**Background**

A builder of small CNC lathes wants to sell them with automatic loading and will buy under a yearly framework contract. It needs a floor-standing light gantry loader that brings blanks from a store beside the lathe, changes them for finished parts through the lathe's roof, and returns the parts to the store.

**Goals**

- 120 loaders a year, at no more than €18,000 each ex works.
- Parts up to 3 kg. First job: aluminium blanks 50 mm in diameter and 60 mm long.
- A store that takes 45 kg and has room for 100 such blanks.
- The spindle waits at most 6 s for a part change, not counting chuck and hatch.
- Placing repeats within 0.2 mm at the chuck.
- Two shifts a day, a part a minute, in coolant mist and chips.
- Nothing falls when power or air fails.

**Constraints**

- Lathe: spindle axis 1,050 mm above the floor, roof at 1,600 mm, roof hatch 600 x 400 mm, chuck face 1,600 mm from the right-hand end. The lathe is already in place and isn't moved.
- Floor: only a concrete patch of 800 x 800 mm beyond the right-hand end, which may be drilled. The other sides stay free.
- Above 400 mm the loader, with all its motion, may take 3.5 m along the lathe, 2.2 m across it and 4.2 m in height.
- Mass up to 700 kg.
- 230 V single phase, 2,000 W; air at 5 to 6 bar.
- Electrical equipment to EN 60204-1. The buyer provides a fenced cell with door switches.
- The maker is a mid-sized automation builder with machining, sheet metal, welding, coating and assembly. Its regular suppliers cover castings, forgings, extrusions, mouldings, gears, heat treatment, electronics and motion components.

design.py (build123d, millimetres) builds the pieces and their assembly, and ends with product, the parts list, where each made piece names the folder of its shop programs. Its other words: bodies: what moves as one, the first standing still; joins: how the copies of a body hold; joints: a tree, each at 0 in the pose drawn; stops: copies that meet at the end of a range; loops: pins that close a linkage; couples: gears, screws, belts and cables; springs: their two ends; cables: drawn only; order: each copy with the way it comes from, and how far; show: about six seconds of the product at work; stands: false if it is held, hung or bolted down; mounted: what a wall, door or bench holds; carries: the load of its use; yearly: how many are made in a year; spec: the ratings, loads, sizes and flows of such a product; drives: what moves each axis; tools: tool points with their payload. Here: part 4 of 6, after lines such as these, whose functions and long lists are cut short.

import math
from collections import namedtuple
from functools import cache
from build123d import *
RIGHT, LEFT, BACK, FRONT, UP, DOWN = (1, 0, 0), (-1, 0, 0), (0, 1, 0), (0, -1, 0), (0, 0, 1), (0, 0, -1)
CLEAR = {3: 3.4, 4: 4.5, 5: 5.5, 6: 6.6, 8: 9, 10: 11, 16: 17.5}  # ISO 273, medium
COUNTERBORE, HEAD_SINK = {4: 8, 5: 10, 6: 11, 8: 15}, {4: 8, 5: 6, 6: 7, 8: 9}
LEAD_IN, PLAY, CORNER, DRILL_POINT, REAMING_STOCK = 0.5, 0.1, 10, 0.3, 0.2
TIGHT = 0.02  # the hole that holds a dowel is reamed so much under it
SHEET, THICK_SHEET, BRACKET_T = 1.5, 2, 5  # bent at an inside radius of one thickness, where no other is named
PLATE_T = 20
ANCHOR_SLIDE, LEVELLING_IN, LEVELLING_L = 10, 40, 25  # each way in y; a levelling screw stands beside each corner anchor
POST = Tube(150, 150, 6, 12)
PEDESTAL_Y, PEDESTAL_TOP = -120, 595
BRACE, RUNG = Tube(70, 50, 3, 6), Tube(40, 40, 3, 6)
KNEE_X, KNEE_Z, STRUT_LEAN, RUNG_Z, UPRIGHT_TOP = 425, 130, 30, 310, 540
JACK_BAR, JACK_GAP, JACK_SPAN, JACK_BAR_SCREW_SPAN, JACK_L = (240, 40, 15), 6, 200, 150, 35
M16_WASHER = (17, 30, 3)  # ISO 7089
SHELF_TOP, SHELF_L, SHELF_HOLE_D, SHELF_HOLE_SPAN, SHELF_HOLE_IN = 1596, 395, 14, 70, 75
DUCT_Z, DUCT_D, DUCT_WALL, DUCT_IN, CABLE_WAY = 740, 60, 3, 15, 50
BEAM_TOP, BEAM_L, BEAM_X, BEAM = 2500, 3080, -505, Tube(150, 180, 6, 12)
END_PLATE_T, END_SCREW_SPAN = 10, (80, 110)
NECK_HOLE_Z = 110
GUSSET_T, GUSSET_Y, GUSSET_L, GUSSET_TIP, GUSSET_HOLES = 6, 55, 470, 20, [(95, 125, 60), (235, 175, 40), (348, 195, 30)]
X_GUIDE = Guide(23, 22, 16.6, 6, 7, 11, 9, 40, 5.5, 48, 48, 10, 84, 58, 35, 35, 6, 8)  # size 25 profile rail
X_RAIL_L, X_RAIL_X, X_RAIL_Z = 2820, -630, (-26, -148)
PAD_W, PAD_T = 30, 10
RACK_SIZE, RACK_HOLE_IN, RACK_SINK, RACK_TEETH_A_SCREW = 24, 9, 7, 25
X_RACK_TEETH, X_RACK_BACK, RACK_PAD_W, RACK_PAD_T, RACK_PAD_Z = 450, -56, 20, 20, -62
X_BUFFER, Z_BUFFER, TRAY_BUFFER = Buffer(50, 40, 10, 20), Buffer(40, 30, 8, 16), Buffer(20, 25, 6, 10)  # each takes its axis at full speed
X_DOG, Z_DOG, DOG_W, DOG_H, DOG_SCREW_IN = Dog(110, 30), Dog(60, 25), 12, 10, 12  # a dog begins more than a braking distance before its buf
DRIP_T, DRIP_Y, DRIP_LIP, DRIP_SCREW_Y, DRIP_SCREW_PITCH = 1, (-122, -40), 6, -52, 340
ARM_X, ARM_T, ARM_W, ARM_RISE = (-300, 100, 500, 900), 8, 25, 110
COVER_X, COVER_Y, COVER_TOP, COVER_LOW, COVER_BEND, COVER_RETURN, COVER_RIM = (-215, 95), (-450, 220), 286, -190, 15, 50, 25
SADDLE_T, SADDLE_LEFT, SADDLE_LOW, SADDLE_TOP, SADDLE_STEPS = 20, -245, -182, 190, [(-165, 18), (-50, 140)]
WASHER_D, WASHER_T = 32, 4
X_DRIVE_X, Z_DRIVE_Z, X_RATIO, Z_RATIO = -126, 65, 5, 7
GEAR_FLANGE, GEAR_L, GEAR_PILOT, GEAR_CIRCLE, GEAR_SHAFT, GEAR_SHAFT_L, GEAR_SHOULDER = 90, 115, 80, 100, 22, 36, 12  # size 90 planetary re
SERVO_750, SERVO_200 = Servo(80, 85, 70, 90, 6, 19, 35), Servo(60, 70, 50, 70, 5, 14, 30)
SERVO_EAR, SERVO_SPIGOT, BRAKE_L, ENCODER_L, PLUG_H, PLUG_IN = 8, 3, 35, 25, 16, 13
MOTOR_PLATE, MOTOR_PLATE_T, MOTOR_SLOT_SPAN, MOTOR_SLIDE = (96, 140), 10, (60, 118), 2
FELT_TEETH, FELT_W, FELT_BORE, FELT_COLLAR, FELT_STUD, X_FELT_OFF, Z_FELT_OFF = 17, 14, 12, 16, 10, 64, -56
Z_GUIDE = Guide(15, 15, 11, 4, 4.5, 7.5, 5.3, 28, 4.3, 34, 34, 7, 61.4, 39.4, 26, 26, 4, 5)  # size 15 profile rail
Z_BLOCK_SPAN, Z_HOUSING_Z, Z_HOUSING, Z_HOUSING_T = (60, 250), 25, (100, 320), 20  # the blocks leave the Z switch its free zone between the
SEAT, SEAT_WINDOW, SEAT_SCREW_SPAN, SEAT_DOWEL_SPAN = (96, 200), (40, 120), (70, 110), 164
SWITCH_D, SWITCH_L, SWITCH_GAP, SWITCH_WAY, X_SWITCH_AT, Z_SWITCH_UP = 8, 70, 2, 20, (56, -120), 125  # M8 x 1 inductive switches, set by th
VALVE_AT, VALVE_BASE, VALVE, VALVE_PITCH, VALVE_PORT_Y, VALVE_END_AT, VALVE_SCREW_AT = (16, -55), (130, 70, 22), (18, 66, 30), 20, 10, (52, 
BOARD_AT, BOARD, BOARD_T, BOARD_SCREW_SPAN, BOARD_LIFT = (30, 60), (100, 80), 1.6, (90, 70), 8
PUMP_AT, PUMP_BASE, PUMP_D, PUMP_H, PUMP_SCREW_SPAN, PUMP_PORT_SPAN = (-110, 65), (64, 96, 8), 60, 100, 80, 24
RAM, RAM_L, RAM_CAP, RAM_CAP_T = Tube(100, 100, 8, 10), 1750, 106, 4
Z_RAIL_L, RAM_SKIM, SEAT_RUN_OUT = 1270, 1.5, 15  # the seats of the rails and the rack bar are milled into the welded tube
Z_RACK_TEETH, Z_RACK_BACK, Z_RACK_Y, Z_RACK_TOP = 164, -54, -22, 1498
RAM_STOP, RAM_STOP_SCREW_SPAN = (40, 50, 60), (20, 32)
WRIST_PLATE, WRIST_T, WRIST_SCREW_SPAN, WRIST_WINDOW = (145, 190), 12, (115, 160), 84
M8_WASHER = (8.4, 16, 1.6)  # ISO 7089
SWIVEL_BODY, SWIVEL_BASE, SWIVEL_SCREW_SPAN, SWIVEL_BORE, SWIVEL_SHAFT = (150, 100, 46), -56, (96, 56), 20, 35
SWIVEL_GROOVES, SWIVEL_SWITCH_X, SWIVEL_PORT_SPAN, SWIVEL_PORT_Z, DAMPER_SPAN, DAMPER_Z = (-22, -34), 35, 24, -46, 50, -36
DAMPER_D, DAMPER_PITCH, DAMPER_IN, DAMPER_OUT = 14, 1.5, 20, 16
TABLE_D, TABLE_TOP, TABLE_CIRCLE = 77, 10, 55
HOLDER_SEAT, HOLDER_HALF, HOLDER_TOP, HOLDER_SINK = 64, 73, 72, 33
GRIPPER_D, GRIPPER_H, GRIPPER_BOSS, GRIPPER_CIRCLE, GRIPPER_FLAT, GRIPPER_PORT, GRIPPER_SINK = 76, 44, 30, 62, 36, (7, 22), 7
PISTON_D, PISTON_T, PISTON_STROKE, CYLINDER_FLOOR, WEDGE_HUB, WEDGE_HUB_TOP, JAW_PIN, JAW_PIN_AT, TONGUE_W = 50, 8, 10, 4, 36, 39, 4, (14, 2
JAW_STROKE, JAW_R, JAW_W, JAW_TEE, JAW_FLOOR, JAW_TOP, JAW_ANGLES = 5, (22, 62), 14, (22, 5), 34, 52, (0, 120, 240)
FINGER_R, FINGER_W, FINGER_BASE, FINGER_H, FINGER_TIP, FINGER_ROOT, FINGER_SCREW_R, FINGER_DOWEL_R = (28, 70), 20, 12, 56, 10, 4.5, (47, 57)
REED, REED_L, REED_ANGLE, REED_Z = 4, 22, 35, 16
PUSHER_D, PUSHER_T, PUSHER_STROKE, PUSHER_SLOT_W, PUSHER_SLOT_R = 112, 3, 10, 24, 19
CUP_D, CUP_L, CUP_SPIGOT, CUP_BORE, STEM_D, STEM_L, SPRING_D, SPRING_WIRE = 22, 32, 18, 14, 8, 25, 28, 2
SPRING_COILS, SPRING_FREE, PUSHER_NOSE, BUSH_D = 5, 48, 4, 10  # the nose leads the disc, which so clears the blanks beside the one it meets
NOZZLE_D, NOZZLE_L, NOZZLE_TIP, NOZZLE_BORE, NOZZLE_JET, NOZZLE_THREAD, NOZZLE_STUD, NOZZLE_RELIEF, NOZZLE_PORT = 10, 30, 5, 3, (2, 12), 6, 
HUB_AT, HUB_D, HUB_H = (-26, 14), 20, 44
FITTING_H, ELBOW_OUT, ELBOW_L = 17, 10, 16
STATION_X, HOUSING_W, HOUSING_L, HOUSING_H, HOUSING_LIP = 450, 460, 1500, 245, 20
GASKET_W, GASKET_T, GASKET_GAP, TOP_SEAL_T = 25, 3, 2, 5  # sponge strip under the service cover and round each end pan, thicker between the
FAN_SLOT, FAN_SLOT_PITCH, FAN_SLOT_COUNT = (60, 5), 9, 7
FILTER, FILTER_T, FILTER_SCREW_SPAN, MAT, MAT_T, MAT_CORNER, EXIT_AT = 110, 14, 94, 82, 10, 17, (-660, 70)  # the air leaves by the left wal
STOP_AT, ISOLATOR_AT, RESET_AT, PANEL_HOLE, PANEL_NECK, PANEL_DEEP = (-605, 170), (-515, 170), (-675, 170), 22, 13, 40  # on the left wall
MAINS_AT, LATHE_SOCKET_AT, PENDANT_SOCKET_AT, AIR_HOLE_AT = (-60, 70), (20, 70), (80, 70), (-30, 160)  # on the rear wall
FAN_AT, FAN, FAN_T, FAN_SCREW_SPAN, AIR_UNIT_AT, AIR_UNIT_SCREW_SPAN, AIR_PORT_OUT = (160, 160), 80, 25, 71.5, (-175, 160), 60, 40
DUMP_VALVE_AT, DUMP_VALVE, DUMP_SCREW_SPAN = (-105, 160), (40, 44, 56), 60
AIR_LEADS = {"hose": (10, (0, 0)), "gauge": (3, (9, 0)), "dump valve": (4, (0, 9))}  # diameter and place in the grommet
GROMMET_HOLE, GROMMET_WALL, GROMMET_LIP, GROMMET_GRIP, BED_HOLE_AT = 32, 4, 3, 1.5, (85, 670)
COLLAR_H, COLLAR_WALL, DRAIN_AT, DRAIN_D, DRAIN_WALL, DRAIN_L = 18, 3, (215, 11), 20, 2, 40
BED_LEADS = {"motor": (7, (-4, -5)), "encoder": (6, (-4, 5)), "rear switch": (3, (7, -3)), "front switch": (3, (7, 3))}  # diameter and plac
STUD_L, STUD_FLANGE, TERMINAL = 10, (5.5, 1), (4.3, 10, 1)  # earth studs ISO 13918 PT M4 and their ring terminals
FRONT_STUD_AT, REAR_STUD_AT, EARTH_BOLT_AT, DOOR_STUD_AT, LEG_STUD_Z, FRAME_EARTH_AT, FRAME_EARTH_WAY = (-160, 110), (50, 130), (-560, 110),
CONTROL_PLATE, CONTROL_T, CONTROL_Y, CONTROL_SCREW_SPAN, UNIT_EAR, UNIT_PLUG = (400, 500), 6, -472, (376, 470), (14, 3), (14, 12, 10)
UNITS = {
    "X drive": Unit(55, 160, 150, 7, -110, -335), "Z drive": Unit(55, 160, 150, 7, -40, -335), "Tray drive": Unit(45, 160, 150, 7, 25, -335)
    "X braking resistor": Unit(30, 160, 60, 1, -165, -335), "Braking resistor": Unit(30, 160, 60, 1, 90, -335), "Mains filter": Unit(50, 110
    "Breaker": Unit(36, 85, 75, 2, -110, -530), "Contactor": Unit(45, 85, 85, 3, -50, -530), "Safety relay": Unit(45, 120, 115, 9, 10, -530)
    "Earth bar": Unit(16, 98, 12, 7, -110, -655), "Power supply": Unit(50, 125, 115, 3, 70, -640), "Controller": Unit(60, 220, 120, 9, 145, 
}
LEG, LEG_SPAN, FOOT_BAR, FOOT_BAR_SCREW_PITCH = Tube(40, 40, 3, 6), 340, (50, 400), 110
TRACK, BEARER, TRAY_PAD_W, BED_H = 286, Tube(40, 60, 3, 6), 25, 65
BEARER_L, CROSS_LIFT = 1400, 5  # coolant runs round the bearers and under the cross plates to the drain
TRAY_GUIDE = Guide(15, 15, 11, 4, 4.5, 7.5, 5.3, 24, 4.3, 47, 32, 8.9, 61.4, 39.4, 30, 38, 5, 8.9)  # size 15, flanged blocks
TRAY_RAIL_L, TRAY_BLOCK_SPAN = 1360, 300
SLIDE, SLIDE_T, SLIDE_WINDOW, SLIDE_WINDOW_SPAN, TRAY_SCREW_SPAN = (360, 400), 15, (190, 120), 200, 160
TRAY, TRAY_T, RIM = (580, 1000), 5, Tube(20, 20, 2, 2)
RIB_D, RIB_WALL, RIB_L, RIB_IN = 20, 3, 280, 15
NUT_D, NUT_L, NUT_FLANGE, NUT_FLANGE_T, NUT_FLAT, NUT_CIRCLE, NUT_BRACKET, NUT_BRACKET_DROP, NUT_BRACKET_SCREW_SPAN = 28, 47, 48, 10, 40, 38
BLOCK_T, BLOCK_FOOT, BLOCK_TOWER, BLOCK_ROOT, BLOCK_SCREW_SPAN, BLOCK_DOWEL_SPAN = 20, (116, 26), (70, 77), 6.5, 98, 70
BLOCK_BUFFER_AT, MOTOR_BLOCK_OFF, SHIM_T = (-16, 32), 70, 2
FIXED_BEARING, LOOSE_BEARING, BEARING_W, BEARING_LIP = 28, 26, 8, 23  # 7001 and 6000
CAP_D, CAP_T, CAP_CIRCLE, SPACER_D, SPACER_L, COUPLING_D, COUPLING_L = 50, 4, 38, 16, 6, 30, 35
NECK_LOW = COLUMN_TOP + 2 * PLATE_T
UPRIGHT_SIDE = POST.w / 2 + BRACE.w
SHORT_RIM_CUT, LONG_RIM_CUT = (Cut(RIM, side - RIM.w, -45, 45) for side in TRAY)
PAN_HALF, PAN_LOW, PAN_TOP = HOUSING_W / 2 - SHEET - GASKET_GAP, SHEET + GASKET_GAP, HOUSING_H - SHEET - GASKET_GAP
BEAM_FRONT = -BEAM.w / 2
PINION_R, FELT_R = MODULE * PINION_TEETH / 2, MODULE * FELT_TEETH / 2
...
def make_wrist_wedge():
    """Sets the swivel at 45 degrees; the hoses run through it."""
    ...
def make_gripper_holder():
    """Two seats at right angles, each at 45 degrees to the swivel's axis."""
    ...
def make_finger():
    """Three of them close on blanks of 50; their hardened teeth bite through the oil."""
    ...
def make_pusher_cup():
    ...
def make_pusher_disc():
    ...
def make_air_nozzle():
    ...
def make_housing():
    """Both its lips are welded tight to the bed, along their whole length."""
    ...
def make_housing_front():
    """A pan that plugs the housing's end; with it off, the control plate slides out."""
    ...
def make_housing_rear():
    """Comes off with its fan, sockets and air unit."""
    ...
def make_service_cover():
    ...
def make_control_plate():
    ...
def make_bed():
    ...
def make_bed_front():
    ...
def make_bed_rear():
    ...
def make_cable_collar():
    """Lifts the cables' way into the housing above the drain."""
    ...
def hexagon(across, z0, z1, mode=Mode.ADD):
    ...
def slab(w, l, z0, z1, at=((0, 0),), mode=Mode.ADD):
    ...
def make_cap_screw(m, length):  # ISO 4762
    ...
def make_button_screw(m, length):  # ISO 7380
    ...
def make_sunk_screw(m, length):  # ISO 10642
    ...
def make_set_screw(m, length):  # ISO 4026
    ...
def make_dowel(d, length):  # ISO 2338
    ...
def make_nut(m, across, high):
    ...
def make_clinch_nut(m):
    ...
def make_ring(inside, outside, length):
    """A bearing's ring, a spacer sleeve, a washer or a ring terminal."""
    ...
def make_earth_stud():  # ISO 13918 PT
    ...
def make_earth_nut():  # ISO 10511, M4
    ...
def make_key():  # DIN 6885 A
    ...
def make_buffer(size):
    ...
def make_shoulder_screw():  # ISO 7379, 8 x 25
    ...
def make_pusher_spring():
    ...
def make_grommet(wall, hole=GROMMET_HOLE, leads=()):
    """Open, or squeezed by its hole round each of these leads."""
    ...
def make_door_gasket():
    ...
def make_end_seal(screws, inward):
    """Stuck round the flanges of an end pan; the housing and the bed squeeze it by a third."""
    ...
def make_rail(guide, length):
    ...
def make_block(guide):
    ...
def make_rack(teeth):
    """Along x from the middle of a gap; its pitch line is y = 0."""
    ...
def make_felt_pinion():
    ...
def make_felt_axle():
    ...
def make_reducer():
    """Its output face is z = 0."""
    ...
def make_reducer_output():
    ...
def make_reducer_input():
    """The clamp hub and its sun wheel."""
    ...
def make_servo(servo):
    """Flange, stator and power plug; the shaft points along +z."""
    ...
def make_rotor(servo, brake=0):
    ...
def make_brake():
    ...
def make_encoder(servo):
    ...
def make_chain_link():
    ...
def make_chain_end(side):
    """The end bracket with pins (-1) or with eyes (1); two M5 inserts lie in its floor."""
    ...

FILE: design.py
# ---------------------------------------------------------------- Bought pneumatics

def make_swivel_body():
    length, wide, high = SWIVEL_BODY
    with BuildPart() as body:
        slab(length, wide, SWIVEL_BASE, SWIVEL_FACE)
        chamfer(body.edges().filter_by(Axis.X), 2)
        for z in SWIVEL_GROOVES:
            slab(length, REED, z - REED / 2, z + REED / 2, grid(0, wide - REED, 1, 2), Mode.SUBTRACT)
        rod(SWIVEL_SHAFT + PLAY, SWIVEL_BASE, SWIVEL_FACE, Mode.SUBTRACT)
        rod(SWIVEL_SHAFT + 9, DAMPER_Z - 10 - PLAY, DAMPER_Z + 10 + PLAY, Mode.SUBTRACT)
        with Locations(*on_top(SWIVEL_FACE, grid(*SWIVEL_SCREW_SPAN))):
            CounterBoreHole(CLEAR[6] / 2, COUNTERBORE[6] / 2, HEAD_SINK[6], high)
        sink(beneath(SWIVEL_BASE, SWIVEL_DOWELS), 6, 9)
        sink(DAMPERS, DAMPER_D, DAMPER_IN + 3)
        sink(SWIVEL_PORTS, 5, 6)
    return body.part


def make_swivel_table():
    with BuildPart() as table:
        rod(TABLE_D, SWIVEL_FACE + 1, TABLE_TOP)
        chamfer(table.edges().filter_by(GeomType.CIRCLE), 1)
        rod(SWIVEL_SHAFT, SWIVEL_BASE + 1, TABLE_TOP)
        rod(SWIVEL_SHAFT + 8, DAMPER_Z - 10, DAMPER_Z + 10)  # the pinion between the two rack pistons
        rod(SWIVEL_BORE, SWIVEL_BASE, TABLE_TOP, Mode.SUBTRACT)
        sink(on_top(TABLE_TOP, TABLE_SCREWS), 8, 14)
        sink(on_top(TABLE_TOP, TABLE_DOWELS), 6, 9)
    return table.part


def make_damper():
    with BuildPart() as damper:
        rod(DAMPER_D, -DAMPER_IN, DAMPER_OUT)
        chamfer(damper.edges().filter_by(GeomType.CIRCLE), LEAD_IN)
        slab(DAMPER_D, 1.5, DAMPER_OUT - 2, DAMPER_OUT, mode=Mode.SUBTRACT)
    return damper.part


def make_gripper():
    with BuildPart() as body:
        with BuildSketch():
            Circle(GRIPPER_D / 2)
            span(GRIPPER_FLAT, GRIPPER_D, -GRIPPER_D, GRIPPER_D, mode=Mode.SUBTRACT)
        extrude(amount=GRIPPER_H)
        rod(GRIPPER_BOSS, GRIPPER_H, JAW_TOP)
        rod(PISTON_D + PLAY, CYLINDER_FLOOR, PISTON_TOP, Mode.SUBTRACT)
        rod(WEDGE_HUB + PLAY, PISTON_TOP, WEDGE_HUB_TOP + PLAY, Mode.SUBTRACT)
        for inner, outer, wide, z0, z1 in ((JAW_R[0] - JAW_STROKE, GRIPPER_D, JAW_TEE[0], JAW_FLOOR, JAW_FLOOR + JAW_TEE[1]),
                                           (JAW_R[0] - JAW_STROKE, GRIPPER_D, JAW_W, JAW_FLOOR, GRIPPER_H),
                                           (JAW_R[0] - JAW_STROKE, JAW_R[0] + TONGUE_W, TONGUE_W, PISTON_TOP + 1, JAW_FLOOR)):
            with BuildSketch(Plane.XY.offset(z0 - PLAY / 2)), PolarLocations(0, len(JAW_ANGLES)):  # T-slots and the tongues' slits
                span(inner, outer, -(wide + PLAY) / 2, (wide + PLAY) / 2)
            extrude(amount=z1 - z0 + PLAY, mode=Mode.SUBTRACT)
        with Locations(*on_top(GRIPPER_H, GRIPPER_SCREWS)):
            CounterBoreHole(CLEAR[5] / 2, COUNTERBORE[5] / 2, GRIPPER_SINK, GRIPPER_H)
        sink(beneath(0, GRIPPER_DOWELS), 4, 7)
        sink(GRIPPER_PORTS, 5, 5.5)
        sink([Pos(0, 0, JAW_TOP)], 6, 12)
        with Locations(*GRIPPER_REEDS):
            Box(2 * REED_Z, REED, REED, align=HANG, mode=Mode.SUBTRACT)
    return body.part


def make_gripper_piston():
    """Piston and wedge: each jaw's pin runs in a slanted slot."""
    r, z = JAW_PIN_AT
    with BuildPart() as piston:
        rod(PISTON_D, PISTON_TOP - PISTON_T, PISTON_TOP)
        rod(WEDGE_HUB, PISTON_TOP, WEDGE_HUB_TOP)
        for turn in JAW_TURNS:
            with BuildSketch(Plane(turn * TO_FRONT)):
                span(r - JAW_STROKE - JAW_PIN, WEDGE_HUB, PISTON_TOP, WEDGE_HUB_TOP)
            extrude(amount=TONGUE_W / 2 + PLAY, both=True, mode=Mode.SUBTRACT)
            with BuildSketch(Plane(turn * TO_FRONT)):
                SlotCenterPoint((r - JAW_STROKE / 2, z + PISTON_STROKE / 2), (r, z), JAW_PIN + PLAY)
            extrude(amount=TONGUE_W + PLAY, both=True, mode=Mode.SUBTRACT)
    return piston.part


def make_gripper_jaw():
    (inner, outer), (r, z) = JAW_R, JAW_PIN_AT
    with BuildPart() as jaw:
        with BuildSketch(Plane.YZ.offset(inner)):
            span(-JAW_TEE[0] / 2, JAW_TEE[0] / 2, JAW_FLOOR, JAW_FLOOR + JAW_TEE[1])
            span(-JAW_W / 2, JAW_W / 2, JAW_FLOOR, JAW_TOP)
        extrude(amount=outer - inner)
        with BuildSketch(Plane.XZ):
            span(inner, inner + TONGUE_W, PISTON_TOP + 1, JAW_FLOOR)
            span(r - 3, inner, PISTON_TOP + 1, z + 4)
        extrude(amount=TONGUE_W / 2, both=True)
        with BuildSketch(Plane.XZ), Locations((r, z)):
            Circle(JAW_PIN / 2)
        extrude(amount=TONGUE_W, both=True)
        sink(on_top(JAW_TOP, FINGER_SCREWS), 5, 10)
        sink([Pos(FINGER_DOWEL_R, 0, JAW_TOP)], 4, 7)
    return jaw.part


def make_fitting():
    with BuildPart() as fitting:
        rod(5, -4, 0)
        hexagon(10, 0, 4)
        rod(9.8, 4, FITTING_H)
        rod(2.5, -4, 2, Mode.SUBTRACT)
        rod(4, 2, FITTING_H, Mode.SUBTRACT)
    return fitting.part


def make_elbow():
    """The hose leaves along +x."""
    mouth = facing(RIGHT, [(ELBOW_L, 0, ELBOW_OUT)])
    with BuildPart() as elbow:
        rod(5, -4, 0)
        hexagon(8, 0, 4)
        slab(10, 10, 4, ELBOW_OUT + 5)
        with Locations(*mouth):
            Cylinder(4.5, ELBOW_L, align=HANG)
        rod(2.5, -4, ELBOW_OUT, Mode.SUBTRACT)
        sink(mouth, 4, ELBOW_L + 2)
    return elbow.part


def make_valve_island():
    wide, deep, high = VALVE_BASE
    top = high + VALVE[2]
    with BuildPart() as island:
        slab(wide, deep, 0, high)
        slab(*VALVE[:2], high, top, grid(VALVE_PITCH, 0, 4, 1))
        slab(16, 30, high, high + PLUG_H, [VALVE_END_AT])  # keyed plug for the seven coils
        with Locations(*on_top(top, VALVE_PORTS)):
            Cylinder(5, PLUG_H, align=STAND)
        with Locations((-VALVE_END_AT[0], -VALVE_END_AT[1], high)):
            Cylinder(9, PLUG_H, align=STAND)
        sink(on_top(top + PLUG_H, VALVE_PORTS), 4, PLUG_H)
        sink([Pos(-VALVE_END_AT[0], -VALVE_END_AT[1], high + PLUG_H)], 10, PLUG_H)
        sink(on_top(high, VALVE_SCREWS), CLEAR[4], high)
    return island.part


def make_air_unit():
    """Filter, regulator, gauge and pressure switch on a wall bracket; y is up."""
    with BuildPart() as unit:
        slab(AIR_UNIT_SCREW_SPAN + 16, 24, 0, 3)
        slab(42, 40, 3, 2 * AIR_PORT_OUT - 3)
        with Locations(Pos(0, 0, AIR_PORT_OUT) * TO_FRONT):
            Cylinder(19, 100, align=STAND)  # bowl
            Cylinder(15, 62, align=HANG)  # knob
        rod(36, 3, 2 * AIR_PORT_OUT + 15)
        sink([*facing(LEFT, [(-21, 0, AIR_PORT_OUT)]), *facing(RIGHT, [(21, 0, AIR_PORT_OUT)])], 10, 12)
        sink(on_top(3, AIR_UNIT_SCREWS), CLEAR[5], 3)
    return unit.part


def make_dump_valve():
    """On a wall bracket, in line with the service unit; y is up."""
    wide, high, deep = DUMP_VALVE
    with BuildPart() as valve:
        slab(24, DUMP_SCREW_SPAN + 16, 0, 3)
        slab(wide, high, 3, deep)
        slab(wide / 2, 30, deep, deep + PLUG_H)  # coil and keyed plug
        with Locations(Pos(0, 0, AIR_PORT_OUT) * TO_FRONT * Pos(wide / 4 + 2, 0)):
            Cylinder(6, high, align=STAND)  # silencer
        sink([*facing(LEFT, [(-wide / 2, 0, AIR_PORT_OUT)]), *facing(RIGHT, [(wide / 2, 0, AIR_PORT_OUT)])], 10, 12)
        sink(on_top(3, DUMP_SCREWS), CLEAR[5], 3)
    return valve.part


def make_air_filter():
    """A grille whose louvres slope down and out, over the pocket for the mat; y is up."""
    with BuildPart() as grille:
        with BuildSketch():
            RectangleRounded(FILTER, FILTER, 6)
        extrude(amount=FILTER_T)
        slab(MAT, MAT, 0, MAT_T, mode=Mode.SUBTRACT)
        with Locations(*[spot * Rot(45, 0, 0) for spot in on_top((FILTER_T + MAT_T) / 2, grid(0, FAN_SLOT_PITCH, 1, FAN_SLOT_COUNT))]):
            Box(FAN_SLOT[0], 4, MAT_T + 2, mode=Mode.SUBTRACT)
        sink(on_top(FILTER_T, FILTER_SCREWS), CLEAR[5], FILTER_T)
    return grille.part


def make_filter_mat():
    with BuildPart() as mat:
        slab(MAT, MAT, 0, MAT_T)
        chamfer(mat.edges().filter_by(Axis.Z), MAT_CORNER)
    return mat.part


def make_oil_pump():
    with BuildPart() as pump:
        slab(*PUMP_BASE[:2], 0, PUMP_BASE[2])
        rod(PUMP_D, 0, PUMP_H)
        chamfer(pump.edges().group_by(Axis.Z)[-1], 4)
        sink(on_top(PUMP_H, grid(0, PUMP_PORT_SPAN, 1, 2)), 4, 12)
        sink(on_top(PUMP_BASE[2], PUMP_SCREWS), CLEAR[4], PUMP_BASE[2])
    return pump.part


# ---------------------------------------------------------------- Bought electrics

def make_proximity_switch():
    """Its sensing face is z = 0."""
    with BuildPart() as switch:
        rod(SWITCH_D, 0, SWITCH_L)
        chamfer(switch.edges().filter_by(GeomType.CIRCLE), LEAD_IN)
    return switch.part


def make_reed_switch():
    with BuildPart() as switch:
        slab(REED_L, REED, -REED, 0)
    return switch.part


def make_switch_hub():
    with BuildPart() as hub:
        rod(HUB_D, 0, HUB_H)
        chamfer(hub.edges().group_by(Axis.Z)[-1], 2)
        rod(6, -10, 0)
    return hub.part


def unit_plugs(unit):
    return grid(0, unit.l / unit.plugs, 1, unit.plugs)


def make_unit(name):
    """A cased control unit, with two ears and a row of keyed plugs on top."""
    unit = UNITS[name]
    with BuildPart() as case:
        slab(unit.w, unit.l, 0, unit.h)
        chamfer(case.edges().group_by(Axis.Z)[-1], 2)
        slab(unit.w, unit.l + 2 * UNIT_EAR[0], 0, UNIT_EAR[1])
        slab(*UNIT_PLUG[:2], unit.h, unit.h + UNIT_PLUG[2], unit_plugs(unit))
        if "drive" in name:  # heat sink
            slab(16, 8, 2 * UNIT_EAR[1], unit.h, grid(0, 16, 1, 8, (unit.w / 2, 0)), Mode.SUBTRACT)
        sink(on_top(UNIT_EAR[1], grid(0, unit.l + UNIT_EAR[0], 1, 2)), CLEAR[4], UNIT_EAR[1])
    return case.part


def make_panel_part(collar, high, deep, hole=0):
    """A body for a 22 hole: its collar lies on the panel at z = 0, its neck goes through."""
    with BuildPart() as body:
        rod(collar, 0, high)
        chamfer(body.edges().group_by(Axis.Z)[-1], 1.5)
        rod(PANEL_HOLE, -PANEL_NECK, 0)
        rod(PANEL_HOLE - 3, -deep, 0)
        if hole:
            rod(hole, -deep, high, Mode.SUBTRACT)
    return body.part


def make_stop_button():
    with BuildPart() as button:
        rod(40, 20, 39)
        fillet(button.edges().group_by(Axis.Z)[-1], 9)
        rod(18, 0, 20)
        add(make_panel_part(30, 11, PANEL_DEEP))
    return button.part


def make_reset_button():
    with BuildPart() as button:
        add(make_panel_part(30, 11, PANEL_DEEP))
        rod(PANEL_HOLE, 0, 13)
    return button.part


def make_isolator():
    with BuildPart() as isolator:
        add(make_panel_part(48, 12, PANEL_DEEP))
        slab(10, 42, 12, 32)
    return isolator.part


def make_panel_socket():
    with BuildPart() as socket:
        add(make_panel_part(28, 16, PANEL_DEEP))
        rod(19, 5, 16, Mode.SUBTRACT)
        slab(3, 4, 5, 16, [(0, 9)])  # key
    return socket.part


def make_fan():
    with BuildPart() as fan:
        with BuildSketch():
            RectangleRounded(FAN, FAN, 4)
            Circle(FAN / 2 - 2, mode=Mode.SUBTRACT)
            Circle(FAN / 5)
            with PolarLocations(0, 7):
                span(0, FAN / 2 - 1, -2, 2)
        extrude(amount=FAN_T)
        sink(beneath(0, FAN_SCREWS), 4, 12)
    return fan.part


# ---------------------------------------------------------------- Where the copies stand

CAP, BUTTON, SUNK, SET, DOWEL = "ISO4762", "ISO7380", "ISO10642", "ISO4026", "ISO2338"
NECK_AT = Pos(0, 0, NECK_LOW)
X_SWITCH = CARRIAGE * Pos(X_SWITCH_AT[0], BEAM_FRONT - DOG_H - SWITCH_GAP, X_SWITCH_AT[1]) * TO_FRONT
Z_SWITCH = RAM_AT * Pos(0, RAM.h / 2 + DOG_H + SWITCH_GAP, Z_MIDDLE + Z_SWITCH_UP) * TO_BACK
TRAY_SWITCHES = within(STATION, facing(RIGHT, [(NUT_BRACKET[0] / 2 + SWITCH_GAP, side * TRAY_SWITCH_Y, SCREW_Z) for side in (1, -1)]))
STOP_BUTTON, ISOLATOR, RESET_BUTTON = within(STATION * LEFT_WALL, beneath(0, [STOP_AT, ISOLATOR_AT, RESET_AT]))
GLAND, *SOCKETS = within(STATION * REAR_WALL, beneath(0, [MAINS_AT, LATHE_SOCKET_AT, PENDANT_SOCKET_AT]))
FAN_SEAT = STATION * REAR_WALL * Pos(*FAN_AT, SHEET)
X_ENCODER, Z_ENCODER = X_MOTOR * Pos(0, 0, -SERVO_750.length), Z_MOTOR * Pos(0, 0, -SERVO_750.length - BRAKE_L)
TRAY_ENCODER = TRAY_MOTOR * Pos(0, 0, -SERVO_200.length)
FELTS = [meshed(rack, axle * Pos(0, 0, FELT_COLLAR), FELT_R) for rack, axle in zip((X_RACK, Z_RACK), FELT_AXLES)]
FIXED_BEARINGS = [SCREW_AT, SCREW_AT * Pos(0, 0, BEARING_W)]
LOOSE_BEARING_AT = SCREW_AT * Pos(0, 0, -2 * SHOULDER_Y - BEARING_W)
TROUGH_LAPS = within(TROUGH_AT, TROUGH_SCREWS[-1] + TROUGH_SCREWS[1])
SCREW_BLOCKS = [FIXED_BLOCK, MOTOR_BLOCK, LOOSE_BLOCK]
EARTH_STUDS = within(STATION, [FRONT_PAN * Pos(FRONT_STUD_AT[0], SHEET, FRONT_STUD_AT[1]) * TO_BACK, REAR_WALL * Pos(*REAR_STUD_AT, SHEET),
                               DOOR_SEAT * Pos(*DOOR_STUD_AT, -GASKET_GAP), Pos(-TRACK / 2, -(LEG_SPAN + LEG.h) / 2, LEG_STUD_Z) * TO_FRONT])
EARTH_BOLT = within(STATION * LEFT_WALL, beneath(0, [EARTH_BOLT_AT]))
EARTH_SEATS = lifted(EARTH_STUDS, STUD_FLANGE[1]) + behind(EARTH_BOLT, SHEET)
TUBE_IN = SHEET + GUARD_TUBE.w / 2  # from the guard's outside to a tube's axis
TUBE_LEVELS = (-GUARD_TUBE.h / 2, GUARD_TUBE.h / 2 - GUARD_BAND)

FASTENERS = {  # standard, thread, length, places; screws go in with medium threadlocker, except in earth points and housing covers
    "Levelling screw": (SET, 16, LEVELLING_L, within(FLOOR_AT, on_top(LEVELLING_L, LEVELLING_SCREWS))),
    "Column bolt": (CAP, 16, 40, lifted(FOOT_BOLTS, PLATE_T)),
    "Beam bolt": (CAP, 16, 40, on_top(NECK_LOW + M16_WASHER[2], FLANGE_BOLTS)),
    "Jack bar screw": (CAP, 10, JACK_L, within(JACK_BAR_AT, on_top(JACK_BAR[2], JACK_BAR_SCREWS))),
    "Jack screw": (CAP, 10, JACK_L, within(JACK_BAR_AT, on_top(JACK_L - JACK_GAP, PUSH_SCREWS) + on_top(JACK_BAR[2], PULL_SCREW))),

    "X rail screw": (CAP, 6, 20, within(X_RAILS, rail_holes(X_RAIL_L, X_GUIDE.h - X_GUIDE.sink))),
    "X rack screw": (CAP, 6, 30, within(X_RACK, rack_holes(X_RACK_TEETH, RACK_SIZE - RACK_SINK))),
    "X dog screw": (SUNK, 4, 16, within(X_DOGS, dog_holes(X_DOG, DOG_H))),
    "Drip pan screw": (BUTTON, 5, 8, within(DRIP_AT, lifted(DRIP_SCREWS, DRIP_T))),
    "Gutter screw": (BUTTON, 5, 8, within(X_LINKS[0], lifted(PIN_END_HOLES, THICK_SHEET))),
    "Trough end screw": (BUTTON, 6, 12, within(END_PLATES, on_top(END_PLATE_T + SHEET, grid(*END_SCREW_SPAN)))),
    "Trough front screw": (BUTTON, 6, 10, TROUGH_LAPS),
    "Station bolt": (CAP, 10, 35, lifted(within(FOOT_BARS, FOOT_BAR_SCREWS), SHEET + PLATE_T)),
    "Control plate screw": (BUTTON, 4, 8, within(CONTROL_AT, beneath(-SHEET, grid(*CONTROL_SCREW_SPAN)))),
    "Unit screw": (CAP, 4, 8, lifted(UNIT_SCREWS, UNIT_EAR[1])),
    "Earth bolt": (BUTTON, 4, 10, EARTH_BOLT),
    "Earth screw": (CAP, 4, 6, lifted([FRAME_EARTH], TERMINAL[2])),
    "Fan screw": (BUTTON, 4, 10, within(FAN_SEAT, beneath(-SHEET, FAN_SCREWS))),
    "Air unit screw": (CAP, 5, 10, within(AIR_UNIT, on_top(3, AIR_UNIT_SCREWS))),
    "Dump valve screw": (CAP, 5, 10, within(DUMP_SEAT, on_top(3, DUMP_SCREWS))),
    "Filter screw": (BUTTON, 5, 20, within(FILTERS, on_top(FILTER_T, FILTER_SCREWS))),
    "Door screw": (BUTTON, 5, 10, within(STATION * DOOR_SEAT, beneath(-GASKET_GAP - SHEET, DOOR_SCREWS))),
    "Housing end screw": (BUTTON, 5, 8, within(STATION, PAN_SCREWS)),
    "Tray rail screw": (CAP, 4, 16, within(TRAY_RAILS, rail_holes(TRAY_RAIL_L, TRAY_GUIDE.h - TRAY_GUIDE.sink))),
    "Block dowel": (DOWEL, 6, 16, within(SCREW_BLOCKS, lifted(BLOCK_DOWELS, -8))),
    "Block screw": (CAP, 6, 35, within(SCREW_BLOCKS, lifted(BLOCK_SCREWS, BLOCK_FOOT[1]))),
    "Bearing cap screw": (CAP, 4, 12, within(FIXED_BLOCK, on_top(CAP_SEAT + CAP_T, ring(CAP_CIRCLE)))),
    "Tray motor screw": (CAP, 5, 20, within(TRAY_MOTOR, beneath(-SERVO_EAR, ring(SERVO_200.circle)))),
    "Switch bracket screw": (CAP, 5, 12, within(SWITCH_BRACKETS, lifted(SWITCH_BRACKET_SCREWS, BRACKET_T))),
    "Guard screw": (BUTTON, 6, 10, lifted(GUARD_SCREWS, THICK_SHEET) + lifted(GUARD_TAB_SCREWS, SHEET)),
    "X block screw": (CAP, 6, 20, within(X_BLOCKS, lifted(block_holes(X_GUIDE), SADDLE_T - HEAD_SINK[6]))),
    "Nip guard screw": (BUTTON, 5, 10, within(CARRIAGE, lifted(NIP_SCREWS, SHEET))),
    "Z nip guard screw": (BUTTON, 4, 8, within(Z_PLATE_AT, lifted(Z_NIP_SCREWS, SHEET))),
    "Drive post screw": (CAP, 6, 25, within(SADDLE_AT, beneath(HEAD_SINK[6], grid(*MOTOR_SLOT_SPAN, at=(Z_DRIVE_X, Z_DRIVE_Z))))),
    "Motor plate screw": (CAP, 6, 20, within(X_GEAR, beneath(0, grid(*MOTOR_SLOT_SPAN))) + within(Z_PLATE_AT, on_top(MOTOR_PLATE_T, Z_SLOTS))),
    "Reducer screw": (SUNK, 6, 20, within([X_GEAR, Z_GEAR], on_top(MOTOR_PLATE_T, ring(GEAR_CIRCLE)))),
    "Motor screw": (CAP, 6, 20, within([X_MOTOR, Z_MOTOR], beneath(-SERVO_EAR, ring(SERVO_750.circle)))),
    "Pinion screw": (CAP, 8, 20, lifted(OUTPUTS, GEAR_SHOULDER + PINION_L + WASHER_T)),
    "Seat dowel": (DOWEL, 8, 24, within([SEAT_AT, Z_HOUSING_AT], on_top(-12, grid(0, SEAT_DOWEL_SPAN, 1, 2)))),
    "Z housing screw": (CAP, 8, 70, within(Z_HOUSING_AT, on_top(Z_HOUSING_T - HEAD_SINK[8], grid(*SEAT_SCREW_SPAN)))),
    "Z block screw": (CAP, 4, 16, within(Z_BLOCKS, lifted(block_holes(Z_GUIDE), Z_HOUSING_T - HEAD_SINK[4]))),
    "Deck screw": (CAP, 6, 20, within(CARRIAGE, lifted(DECK_SCREWS, BRACKET_T))),
    "Chain driver screw": (BUTTON, 5, 10, within(X_LINKS[-1], lifted(EYE_END_HOLES, BRACKET_T))),
    "Chain spacer screw": (BUTTON, 5, 25, CHAIN_SPACER_SCREWS),
    "Chain post screw": (CAP, 5, 12, within(CHAIN_POST_AT, lifted(CHAIN_POST_SCREWS, BRACKET_T))),
    "Valve screw": (CAP, 4, 30, within(CARRIAGE * VALVES, on_top(VALVE_BASE[2], VALVE_SCREWS))),
    "Pump screw": (CAP, 4, 12, within(CARRIAGE * PUMP, on_top(PUMP_BASE[2], PUMP_SCREWS))),
    "Board screw": (CAP, 3, 16, within(CARRIAGE * BOARD_SEAT, on_top(BOARD_LIFT + BOARD_T, grid(*BOARD_SCREW_SPAN)))),
    "Cover screw": (BUTTON, 5, 10, within(CARRIAGE, COVER_SCREWS[LEFT] + COVER_SCREWS[RIGHT] + COVER_STAY)),
    "Hood screw": (BUTTON, 5, 8, within(CARRIAGE, ROOF_SCREWS[LEFT] + ROOF_SCREWS[RIGHT] + HOOD_SCREWS)),
    "Z rail screw": (CAP, 4, 16, within(Z_RAILS, rail_holes(Z_RAIL_L, Z_GUIDE.h - Z_GUIDE.sink))),
    "Rack bar screw": (SUNK, 5, 30, within(RACK_BAR_AT, RACK_BAR_SCREWS)),
    "Z rack screw": (CAP, 6, 30, within(Z_RACK, rack_holes(Z_RACK_TEETH, RACK_SIZE - RACK_SINK))),
    "Z dog screw": (SUNK, 4, 16, within(RAM_AT, within(Z_DOGS, dog_holes(Z_DOG, DOG_H)))),
    "Ram stop screw": (CAP, 6, 60, within(RAM_AT, within(RAM_STOPS, on_top(RAM_STOP[2] - HEAD_SINK[6], grid(*RAM_STOP_SCREW_SPAN))))),
    "Ram cap screw": (BUTTON, 4, 12, within(RAM_AT, on_top(RAM_L + RAM_CAP_T, RAM_CAP_SCREWS))),
    "Chain guide screw": (BUTTON, 5, 10, within(RAM_AT, lifted(GUIDE_SCREWS, THICK_SHEET))),
    "Z chain screw": (BUTTON, 5, 8, within(Z_LINKS[0], lifted(PIN_END_HOLES, THICK_SHEET))),
    "Wrist screw": (CAP, 8, 25, within(RAM_AT, on_top(M8_WASHER[2], grid(*WRIST_SCREW_SPAN)))),
    "Wedge screw": (CAP, 6, 25, within(WRIST_AT, on_top(WRIST_T, WEDGE_SCREWS))),
    "Wrist dowel": (DOWEL, 6, 16, within(WRIST_AT, on_top(WRIST_T - 8, WRIST_DOWELS) + on_top(-8, WEDGE_DOWELS)) + within(SWIVEL, on_top(SWIVEL_BASE - 8, SWIVEL_DOWELS))),
    "Swivel screw": (CAP, 6, 50, within(SWIVEL, on_top(SWIVEL_FACE - HEAD_SINK[6], grid(*SWIVEL_SCREW_SPAN)))),
    "Holder dowel": (DOWEL, 6, 16, within(SWIVEL, on_top(TABLE_TOP - 8, TABLE_DOWELS))),
    "Holder screw": (CAP, 8, 40, within(SWIVEL, on_top(HOLDER_TOP - HOLDER_SINK, TABLE_SCREWS))),
    "Gripper dowel": (DOWEL, 4, 12, within(GRIPPERS, on_top(-6, GRIPPER_DOWELS))),
    "Gripper screw": (CAP, 5, 45, within(GRIPPERS, on_top(GRIPPER_H - GRIPPER_SINK, GRIPPER_SCREWS))),
    "Finger dowel": (DOWEL, 4, 12, within(JAWS, [Pos(FINGER_DOWEL_R, 0, JAW_TOP - 6)])),
    "Finger screw": (CAP, 5, 20, within(JAWS, on_top(JAW_TOP + FINGER_BASE, FINGER_SCREWS))),
    "Tray block screw": (CAP, 5, 16, within(TRAY_BLOCKS, lifted(block_holes(TRAY_GUIDE), SLIDE_T - HEAD_SINK[5]))),
    "Nut screw": (CAP, 5, 20, within(NUT_BRACKET_AT, on_top(NUT_BRACKET[1] + NUT_FLANGE_T, ring(NUT_CIRCLE)))),
    "Nut bracket screw": (CAP, 6, 20, within(SLIDE_AT, on_top(SLIDE_T - HEAD_SINK[6], grid(*NUT_BRACKET_SCREW_SPAN)))),
    "Tray pin": (DOWEL, 6, 16, within(TRAY_AT, on_top(TRAY_T - 16, TRAY_PINS))),
    "Tray screw": (SUNK, 6, 16, within(TRAY_AT, on_top(TRAY_T, TRAY_SCREWS))),
}

PLACES = {
    **{name: places for name, (*_, places) in FASTENERS.items()},
    "Gusset": [NECK_AT * Rot(0, 0, turn) * Pos(POST.w / 2, side * GUSSET_Y, 0) * TO_FRONT for turn in (0, 180) for side in (-1, 1)],
    "Beam end plate": END_PLATES,
    "Rail pad": RAIL_PADS,
    "Rack pad": RACK_PADS,
    "Stop lug": STOP_LUGS,
    "Beam washer": on_top(NECK_LOW, FLANGE_BOLTS),
    "X switch dog": X_DOGS,
    "Z switch dog": within(RAM_AT, Z_DOGS),
    "Gutter arm": [GANTRY * Pos(x, BEAM.w / 2, GUTTER_Z) * TO_RIGHT for x in ARM_X],
    "X rail": X_RAILS,
    "X block": X_BLOCKS,
    "X buffer": X_BUFFERS,
    "Z buffer": within(Z_HOUSING_AT, Z_BUFFERS),
    "Buffer": [LOOSE_BLOCK * Pos(*BLOCK_BUFFER_AT, BLOCK_T), FIXED_BLOCK * Pos(BLOCK_BUFFER_AT) * OVER],
    "Trough nut": behind(TROUGH_LAPS, 2 * SHEET),
    "X chain link": X_LINKS[:-1],
    "Z chain link": Z_LINKS[:-1],
    "Drive post": DRIVE_POSTS,
    "Pinion": lifted(OUTPUTS, GEAR_SHOULDER),
    "Pinion key": within(OUTPUTS, [KEY_AT]),
    "Pinion washer": lifted(OUTPUTS, GEAR_SHOULDER + PINION_L),
    "Felt axle": FELT_AXLES,
    "Felt pinion": FELTS,
    "Z block": Z_BLOCKS,
    "Z rail": Z_RAILS,
    "Ram stop": within(RAM_AT, RAM_STOPS),
    "Wrist washer": within(RAM_AT, on_top(0, grid(*WRIST_SCREW_SPAN))),
    "Hood nut": within(CARRIAGE, behind(ROOF_SCREWS[LEFT] + ROOF_SCREWS[RIGHT], 2 * SHEET)),
    "Board spacer": within(CARRIAGE * BOARD_SEAT, on_top(0, grid(*BOARD_SCREW_SPAN))),
    "Proximity switch": [X_SWITCH, Z_SWITCH, *TRAY_SWITCHES],
    "Switch nut": [SADDLE_AT * Pos(*X_SWITCH_AT, SADDLE_T), Z_HOUSING_AT * Pos(0, Z_SWITCH_UP) * OVER, *within(SWITCH_BRACKETS, SWITCH_BRACKET_HOLE)],
    "Switch bracket": SWITCH_BRACKETS,
    "Damper": within(SWIVEL, DAMPERS),
    "Damper nut": within(SWIVEL, DAMPERS),
    "Air fitting": [*within(SWIVEL, SWIVEL_PORTS), WRIST_AT * Pos(*NOZZLE_PORT, WRIST_T)],
    "Air elbow": within(GRIPPERS, GRIPPER_PORTS),
    "Reed switch": within(GRIPPERS, GRIPPER_REEDS) + within(SWIVEL, SWIVEL_REEDS),
    "Gripper": GRIPPERS,
    "Gripper piston": GRIPPERS,
    "Gripper jaw": JAWS,
    "Finger": within(JAWS, [Pos(0, FINGER_W / 2, JAW_TOP) * TO_FRONT]),
    "Housing nut": [*within(STATION * DOOR_SEAT, on_top(SHEET, DOOR_SCREWS)), *within(FILTERS, beneath(-SHEET, FILTER_SCREWS)),
                    *within(AIR_UNIT, beneath(-SHEET, AIR_UNIT_SCREWS)), *within(DUMP_SEAT, beneath(-SHEET, DUMP_SCREWS))],
    "Air filter": FILTERS,
    "Filter mat": FILTERS,
    "Housing end nut": within(STATION, lifted(PAN_SCREWS, -PAN_LOW)),
    "Earth stud": EARTH_STUDS,
    "Earth terminal": [*EARTH_SEATS, FRAME_EARTH],
    "Earth nut": lifted(EARTH_SEATS, TERMINAL[2]),
    "Guard front tube": [GUARD_AT * Pos(GUARD_X[0] + 2 * SHEET, GUARD_Y[0] + TUBE_IN, z) * TO_RIGHT for z in TUBE_LEVELS],
    "Guard back tube": [GUARD_AT * Pos(GUARD_JOG_X + 2 * SHEET, GUARD_Y[1] - TUBE_IN, z) * TO_RIGHT for z in TUBE_LEVELS],
    "Panel socket": SOCKETS,
    "Panel nut": behind([STOP_BUTTON, ISOLATOR, RESET_BUTTON, GLAND, *SOCKETS], SHEET),
    "Bed leg": within(STATION, on_top(SHEET + PAD_T, grid(TRACK, LEG_SPAN))),
    "Bed nut": behind(GUARD_SCREWS, THICK_SHEET),
    "Foot bar": FOOT_BARS,
    "Bearer": [STATION * Pos(side * TRACK / 2, BEARER_L / 2, BED_TOP + BEARER.h / 2) * TO_FRONT for side in (-1, 1)],
    "Tray rail pad": lifted(TRAY_RAILS, -PAD_T),
    "Tray rail": TRAY_RAILS,
    "Tray block": TRAY_BLOCKS,
    "Tray rib": [TRAY_AT * Rot(0, 0, turn) * Pos(side * TRACK / 2, TRAY[1] / 2 - RIB_IN, -RIB_D / 2) * TO_FRONT for turn in (0, 180) for side in (-1, 1)],
    "Fixed bearing outer ring": FIXED_BEARINGS,
    "Fixed bearing inner ring": FIXED_BEARINGS,
    **{name: [TRAY_AT * Rot(0, 0, turn + half) * Pos((across - RIM.w) / 2, cut.length / 2, TRAY_T + RIM.h / 2) * TO_FRONT for half in (0, 180)]
       for name, turn, across, cut in (("Long rim", 0, TRAY[0], LONG_RIM_CUT), ("Short rim", 90, TRAY[1], SHORT_RIM_CUT))},
}


def copies(name, piece):
    return [place * piece for place in PLACES[name]]


def fasteners(name):
    standard, d, length, _ = FASTENERS[name]
    return copies(name, {CAP: make_cap_screw, BUTTON: make_button_screw, SUNK: make_sunk_screw, SET: make_set_screw, DOWEL: make_dowel}[standard](d, length))


if __name__ == "__main__":
    BRACE_AT = Pos(0, PEDESTAL_Y, 0)
    assembly = Compound(children=[
        FLOOR_AT * make_floor_plate(),  # Floor plate-1
        BRACE_AT * Pos(0, 0, PLATE_T) * make_pedestal(),  # Pedestal-1
        BRACE_AT * Pos(UPRIGHT_SIDE - BRACE.w / 2, 0, PLATE_T) * make_brace_upright(),  # Brace upright-1
        BRACE_AT * Pos(UPRIGHT_SIDE, 0, PLATE_T + BRACE.w / 2) * Rot(0, 90, 0) * make_brace_sill(),  # Brace sill-1
        BRACE_AT * Pos(KNEE_X, 0, PLATE_T) * make_brace_knee(),  # Brace knee-1
        BRACE_AT * Pos(KNEE_X, 0, KNEE_Z) * Rot(0, -STRUT_LEAN, 0) * make_brace_strut(),  # Brace strut-1
        BRACE_AT * Pos(UPRIGHT_SIDE, 0, RUNG_Z) * Rot(0, 90, 0) * make_brace_rung(),  # Brace rung-1
        BRACKET_AT * make_bracket_plate(),  # Bracket plate-1
        FOOT_AT * make_column_foot(),  # Column foot-1
        COLUMN_AT * make_column(),  # Column-1
        Pos(POST.w / 2, 0, DUCT_Z) * TO_RIGHT * make_cable_duct(),  # Cable duct-1
        Pos(0, POST.h / 2, SHELF_TOP - PLATE_T) * make_shelf(),  # Shelf-1
        COLUMN_HEAD_AT * make_column_head(),  # Column head-1
        JACK_BAR_AT * make_jack_bar(),  # Jack bar-1
        BEAM_FLANGE_AT * make_beam_flange(),  # Beam flange-1
        *copies("Beam washer", make_ring(*M16_WASHER)),  # Beam washer
        NECK_AT * make_beam_neck(),  # Beam neck-1

        NECK_AT * Pos(0, POST.h / 2, NECK_HOLE_Z) * TO_FRONT * make_grommet(POST.wall, CABLE_WAY),  # Neck grommet-1
        BEAM_AT * make_beam(),  # Beam-1
        *copies("Gusset", make_gusset()),  # Gusset
        *copies("Beam end plate", make_beam_end_plate()),  # Beam end plate
        *copies("Rail pad", make_rail_pad()),  # Rail pad
        *copies("Rack pad", make_rack_pad()),  # Rack pad
        *copies("Stop lug", make_stop_lug()),  # Stop lug
        *copies("Gutter arm", make_gutter_arm()),  # Gutter arm
        GUTTER_AT * make_chain_gutter(),  # Chain gutter-1
        DRIP_AT * make_drip_pan(),  # Drip pan-1
        TROUGH_AT * make_trough_front(),  # Trough front-1
        TROUGH_ENDS[-1] * make_left_trough_end(),  # Left trough end-1
        TROUGH_ENDS[1] * make_right_trough_end(),  # Right trough end-1
        *copies("Trough nut", make_clinch_nut(6)),  # Trough nut
        *copies("X rail", make_rail(X_GUIDE, X_RAIL_L)),  # X rail
        *copies("X block", make_block(X_GUIDE)),  # X block
        X_RACK * make_rack(X_RACK_TEETH),  # X rack-1
        *copies("X switch dog", make_x_switch_dog()),  # X switch dog
        *copies("X buffer", make_buffer(X_BUFFER)),  # X buffer
        *copies("Z buffer", make_buffer(Z_BUFFER)),  # Z buffer
        *copies("Buffer", make_buffer(TRAY_BUFFER)),  # Buffer
        X_LINKS[0] * make_chain_end(-1),  # X chain pin end-1
        *copies("X chain link", make_chain_link()),  # X chain link
        X_LINKS[-1] * make_chain_end(1),  # X chain eye end-1
        SADDLE_AT * make_saddle(),  # Saddle-1
        CARRIAGE * make_nip_guard(),  # Nip guard-1
        X_GEAR * make_x_motor_plate(),  # X motor plate-1
        X_GEAR * make_reducer(),  # X reducer-1
        OUTPUTS[0] * make_reducer_output(),  # X reducer output-1
        X_GEAR * make_reducer_input(),  # X reducer input-1
        X_MOTOR * make_servo(SERVO_750),  # X motor stator-1
        X_MOTOR * make_rotor(SERVO_750),  # X motor rotor-1
        X_ENCODER * make_encoder(SERVO_750),  # X encoder-1
        *copies("Drive post", make_drive_post()),  # Drive post
        Z_PLATE_AT * make_z_motor_plate(),  # Z motor plate-1
        Z_PLATE_AT * make_z_nip_guard(),  # Z nip guard-1
        Z_GEAR * make_reducer(),  # Z reducer-1
        OUTPUTS[1] * make_reducer_output(),  # Z reducer output-1
        Z_GEAR * make_reducer_input(),  # Z reducer input-1
        Z_MOTOR * make_servo(SERVO_750),  # Z motor stator-1
        Z_MOTOR * make_rotor(SERVO_750, BRAKE_L),  # Z motor rotor-1
        Z_MOTOR * Pos(0, 0, -SERVO_750.length) * make_brake(),  # Z brake-1
        Z_ENCODER * make_encoder(SERVO_750),  # Z encoder-1
        *copies("Pinion", make_pinion()),  # Pinion
        *copies("Pinion key", make_key()),  # Pinion key
        *copies("Pinion washer", make_pinion_washer()),  # Pinion washer
        *copies("Felt axle", make_felt_axle()),  # Felt axle
        *copies("Felt pinion", make_felt_pinion()),  # Felt pinion
        SEAT_AT * make_adjusting_seat(),  # Adjusting seat-1
        Z_HOUSING_AT * make_z_housing(),  # Z housing-1
        *copies("Z block", make_block(Z_GUIDE)),  # Z block
        *copies("Proximity switch", make_proximity_switch()),  # Proximity switch
        *copies("Switch nut", make_nut(SWITCH_D, 13, 4)),  # Switch nut
        CARRIAGE * make_deck(),  # Deck-1
        CHAIN_POST_AT * make_chain_post(),  # Chain post-1
        CHAIN_SPACER_AT * make_chain_spacer(),  # Chain spacer-1
        CARRIAGE * VALVES * make_valve_island(),  # Valve island-1
        CARRIAGE * PUMP * make_oil_pump(),  # Oil pump-1
        *copies("Board spacer", make_ring(3.2, 6, BOARD_LIFT)),  # Board spacer
        CARRIAGE * BOARD_SEAT * Pos(0, 0, BOARD_LIFT) * make_junction_board(),  # Junction board-1
        CARRIAGE * make_cover_shell(),  # Cover shell-1
        CARRIAGE * Pos(COVER_X[0], 0, 0) * TO_RIGHT * make_cover_side(),  # Cover side-1
        CARRIAGE * make_cover_hood(),  # Cover hood-1
        *copies("Hood nut", make_clinch_nut(5)),  # Hood nut
        RAM_AT * make_ram(),  # Ram-1
        RAM_AT * Pos(0, 0, -WRIST_T) * make_ram_flange(),  # Ram flange-1
        RAM_AT * Pos(0, 0, RAM_L) * make_ram_cap(),  # Ram cap-1
        RAM_AT * behind(RAM_HOLE, 0)[0] * make_grommet(RAM.wall),  # Ram grommet-1
        *copies("Z rail", make_rail(Z_GUIDE, Z_RAIL_L)),  # Z rail
        RACK_BAR_AT * make_rack_bar(),  # Rack bar-1
        Z_RACK * make_rack(Z_RACK_TEETH),  # Z rack-1
        *copies("Ram stop", make_ram_stop()),  # Ram stop
        *copies("Z switch dog", make_z_switch_dog()),  # Z switch dog
        RAM_AT * make_chain_guide(),  # Chain guide-1
        Z_LINKS[0] * make_chain_end(-1),  # Z chain pin end-1
        *copies("Z chain link", make_chain_link()),  # Z chain link
        Z_LINKS[-1] * make_chain_end(1),  # Z chain eye end-1
        WRIST_AT * make_wrist_plate(),  # Wrist plate-1
        *copies("Wrist washer", make_ring(*M8_WASHER)),  # Wrist washer
        WRIST_AT * NOZZLE_SPOT[0] * make_air_nozzle(),  # Air nozzle-1
        WRIST_AT * Pos(*HUB_AT, WRIST_T) * make_switch_hub(),  # Switch hub-1
        WEDGE_AT * make_wrist_wedge(),  # Wrist wedge-1
        SWIVEL * make_swivel_body(),  # Swivel cylinder-1
        SWIVEL * make_swivel_table(),  # Swivel table-1
        *copies("Damper", make_damper()),  # Damper
        *copies("Damper nut", make_nut(DAMPER_D, 21, 7)),  # Damper nut
        *copies("Air fitting", make_fitting()),  # Air fitting
        HOLDER_AT * make_gripper_holder(),  # Gripper holder-1
        *copies("Gripper", make_gripper()),  # Gripper
        *copies("Gripper piston", make_gripper_piston()),  # Gripper piston
        *copies("Gripper jaw", make_gripper_jaw()),  # Gripper jaw
        *copies("Finger", make_finger()),  # Finger
        *copies("Air elbow", make_elbow()),  # Air elbow
        *copies("Reed switch", make_reed_switch()),  # Reed switch
        PUSHER_AT * make_shoulder_screw(),  # Pusher stem-1
        PUSHER_AT * make_pusher_spring(),  # Pusher spring-1
        PUSHER_AT * Pos(0, 0, PUSHER_STROKE) * make_pusher_cup(),  # Pusher cup-1
        PUSHER_AT * Pos(0, 0, PUSHER_STROKE) * make_ring(STEM_D + PLAY / 2, BUSH_D + 2 * TIGHT, BUSH_L),  # Pusher bush-1
        PUSHER_AT * Pos(0, 0, SPRING_L) * make_pusher_disc(),  # Pusher disc-1
        STATION * make_housing(),  # Housing-1
        STATION * FRONT_PAN * make_housing_front(),  # Housing front-1
        STATION * FRONT_PAN * make_end_seal(FRONT_SCREWS, 1),  # Front seal-1
        *copies("Housing end nut", make_clinch_nut(5)),  # Housing end nut
        STATION * REAR_PAN * make_housing_rear(),  # Housing rear-1
        STATION * REAR_PAN * make_end_seal(REAR_SCREWS, -1),  # Rear seal-1
        *copies("Housing nut", make_clinch_nut(5)),  # Housing nut
        STATION * DOOR_SEAT * Pos(0, 0, -GASKET_GAP - SHEET) * make_service_cover(),  # Service cover-1
        STATION * DOOR_SEAT * Pos(0, 0, -GASKET_GAP) * make_door_gasket(),  # Door gasket-1
        CONTROL_AT * make_control_plate(),  # Control plate-1
        UNIT_AT["X drive"] * make_unit("X drive"),  # X drive-1
        UNIT_AT["Z drive"] * make_unit("Z drive"),  # Z drive-1
        UNIT_AT["Tray drive"] * make_unit("Tray drive"),  # Tray drive-1
        UNIT_AT["Braking resistor"] * make_unit("Braking resistor"),  # Braking resistor-1
        UNIT_AT["X braking resistor"] * make_unit("X braking resistor"),  # X braking resistor-1
        UNIT_AT["Mains filter"] * make_unit("Mains filter"),  # Mains filter-1
        UNIT_AT["Breaker"] * make_unit("Breaker"),  # Breaker-1
        UNIT_AT["Contactor"] * make_unit("Contactor"),  # Contactor-1
        UNIT_AT["Safety relay"] * make_unit("Safety relay"),  # Safety relay-1
        UNIT_AT["Power supply"] * make_unit("Power supply"),  # Power supply-1
        UNIT_AT["Controller"] * make_unit("Controller"),  # Controller-1
        UNIT_AT["Earth bar"] * make_unit("Earth bar"),  # Earth bar-1
        *copies("Earth stud", make_earth_stud()),  # Earth stud
        *copies("Earth terminal", make_ring(*TERMINAL)),  # Earth terminal
        *copies("Earth nut", make_earth_nut()),  # Earth nut
        STOP_BUTTON * make_stop_button(),  # Emergency stop button-1
        RESET_BUTTON * make_reset_button(),  # Reset button-1
        ISOLATOR * make_isolator(),  # Isolator switch-1
        GLAND * make_panel_part(28, 26, PANEL_NECK, 10),  # Mains gland-1
        *copies("Panel socket", make_panel_socket()),  # Panel socket
        *copies("Panel nut", make_nut(PANEL_HOLE, 27, 6)),  # Panel nut
        FAN_SEAT * make_fan(),  # Fan-1
        *copies("Air filter", make_air_filter()),  # Air filter
        *copies("Filter mat", make_filter_mat()),  # Filter mat
        AIR_UNIT * make_air_unit(),  # Air service unit-1
        DUMP_SEAT * make_dump_valve(),  # Dump valve-1
        STATION * REAR_WALL * Pos(AIR_HOLE_AT) * make_grommet(SHEET, leads=AIR_LEADS.values()),  # Air grommet-1
        STATION * LEFT_WALL * Pos(DUCT_AT) * make_grommet(SHEET, DUCT_D + 2 * GROMMET_WALL),  # Duct grommet-1
        BED_AT * make_bed(),  # Bed-1
        BED_AT * Pos(BED_HOLE_AT) * make_grommet(THICK_SHEET + COLLAR_H, leads=BED_LEADS.values()),  # Bed grommet-1
        BED_AT * Pos(*BED_HOLE_AT, THICK_SHEET) * make_cable_collar(),  # Cable collar-1
        BED_AT * Pos(0, -HOUSING_L / 2, 0) * TO_FRONT * make_bed_front(),  # Bed front-1
        BED_REAR_AT * make_bed_rear(),  # Bed rear-1
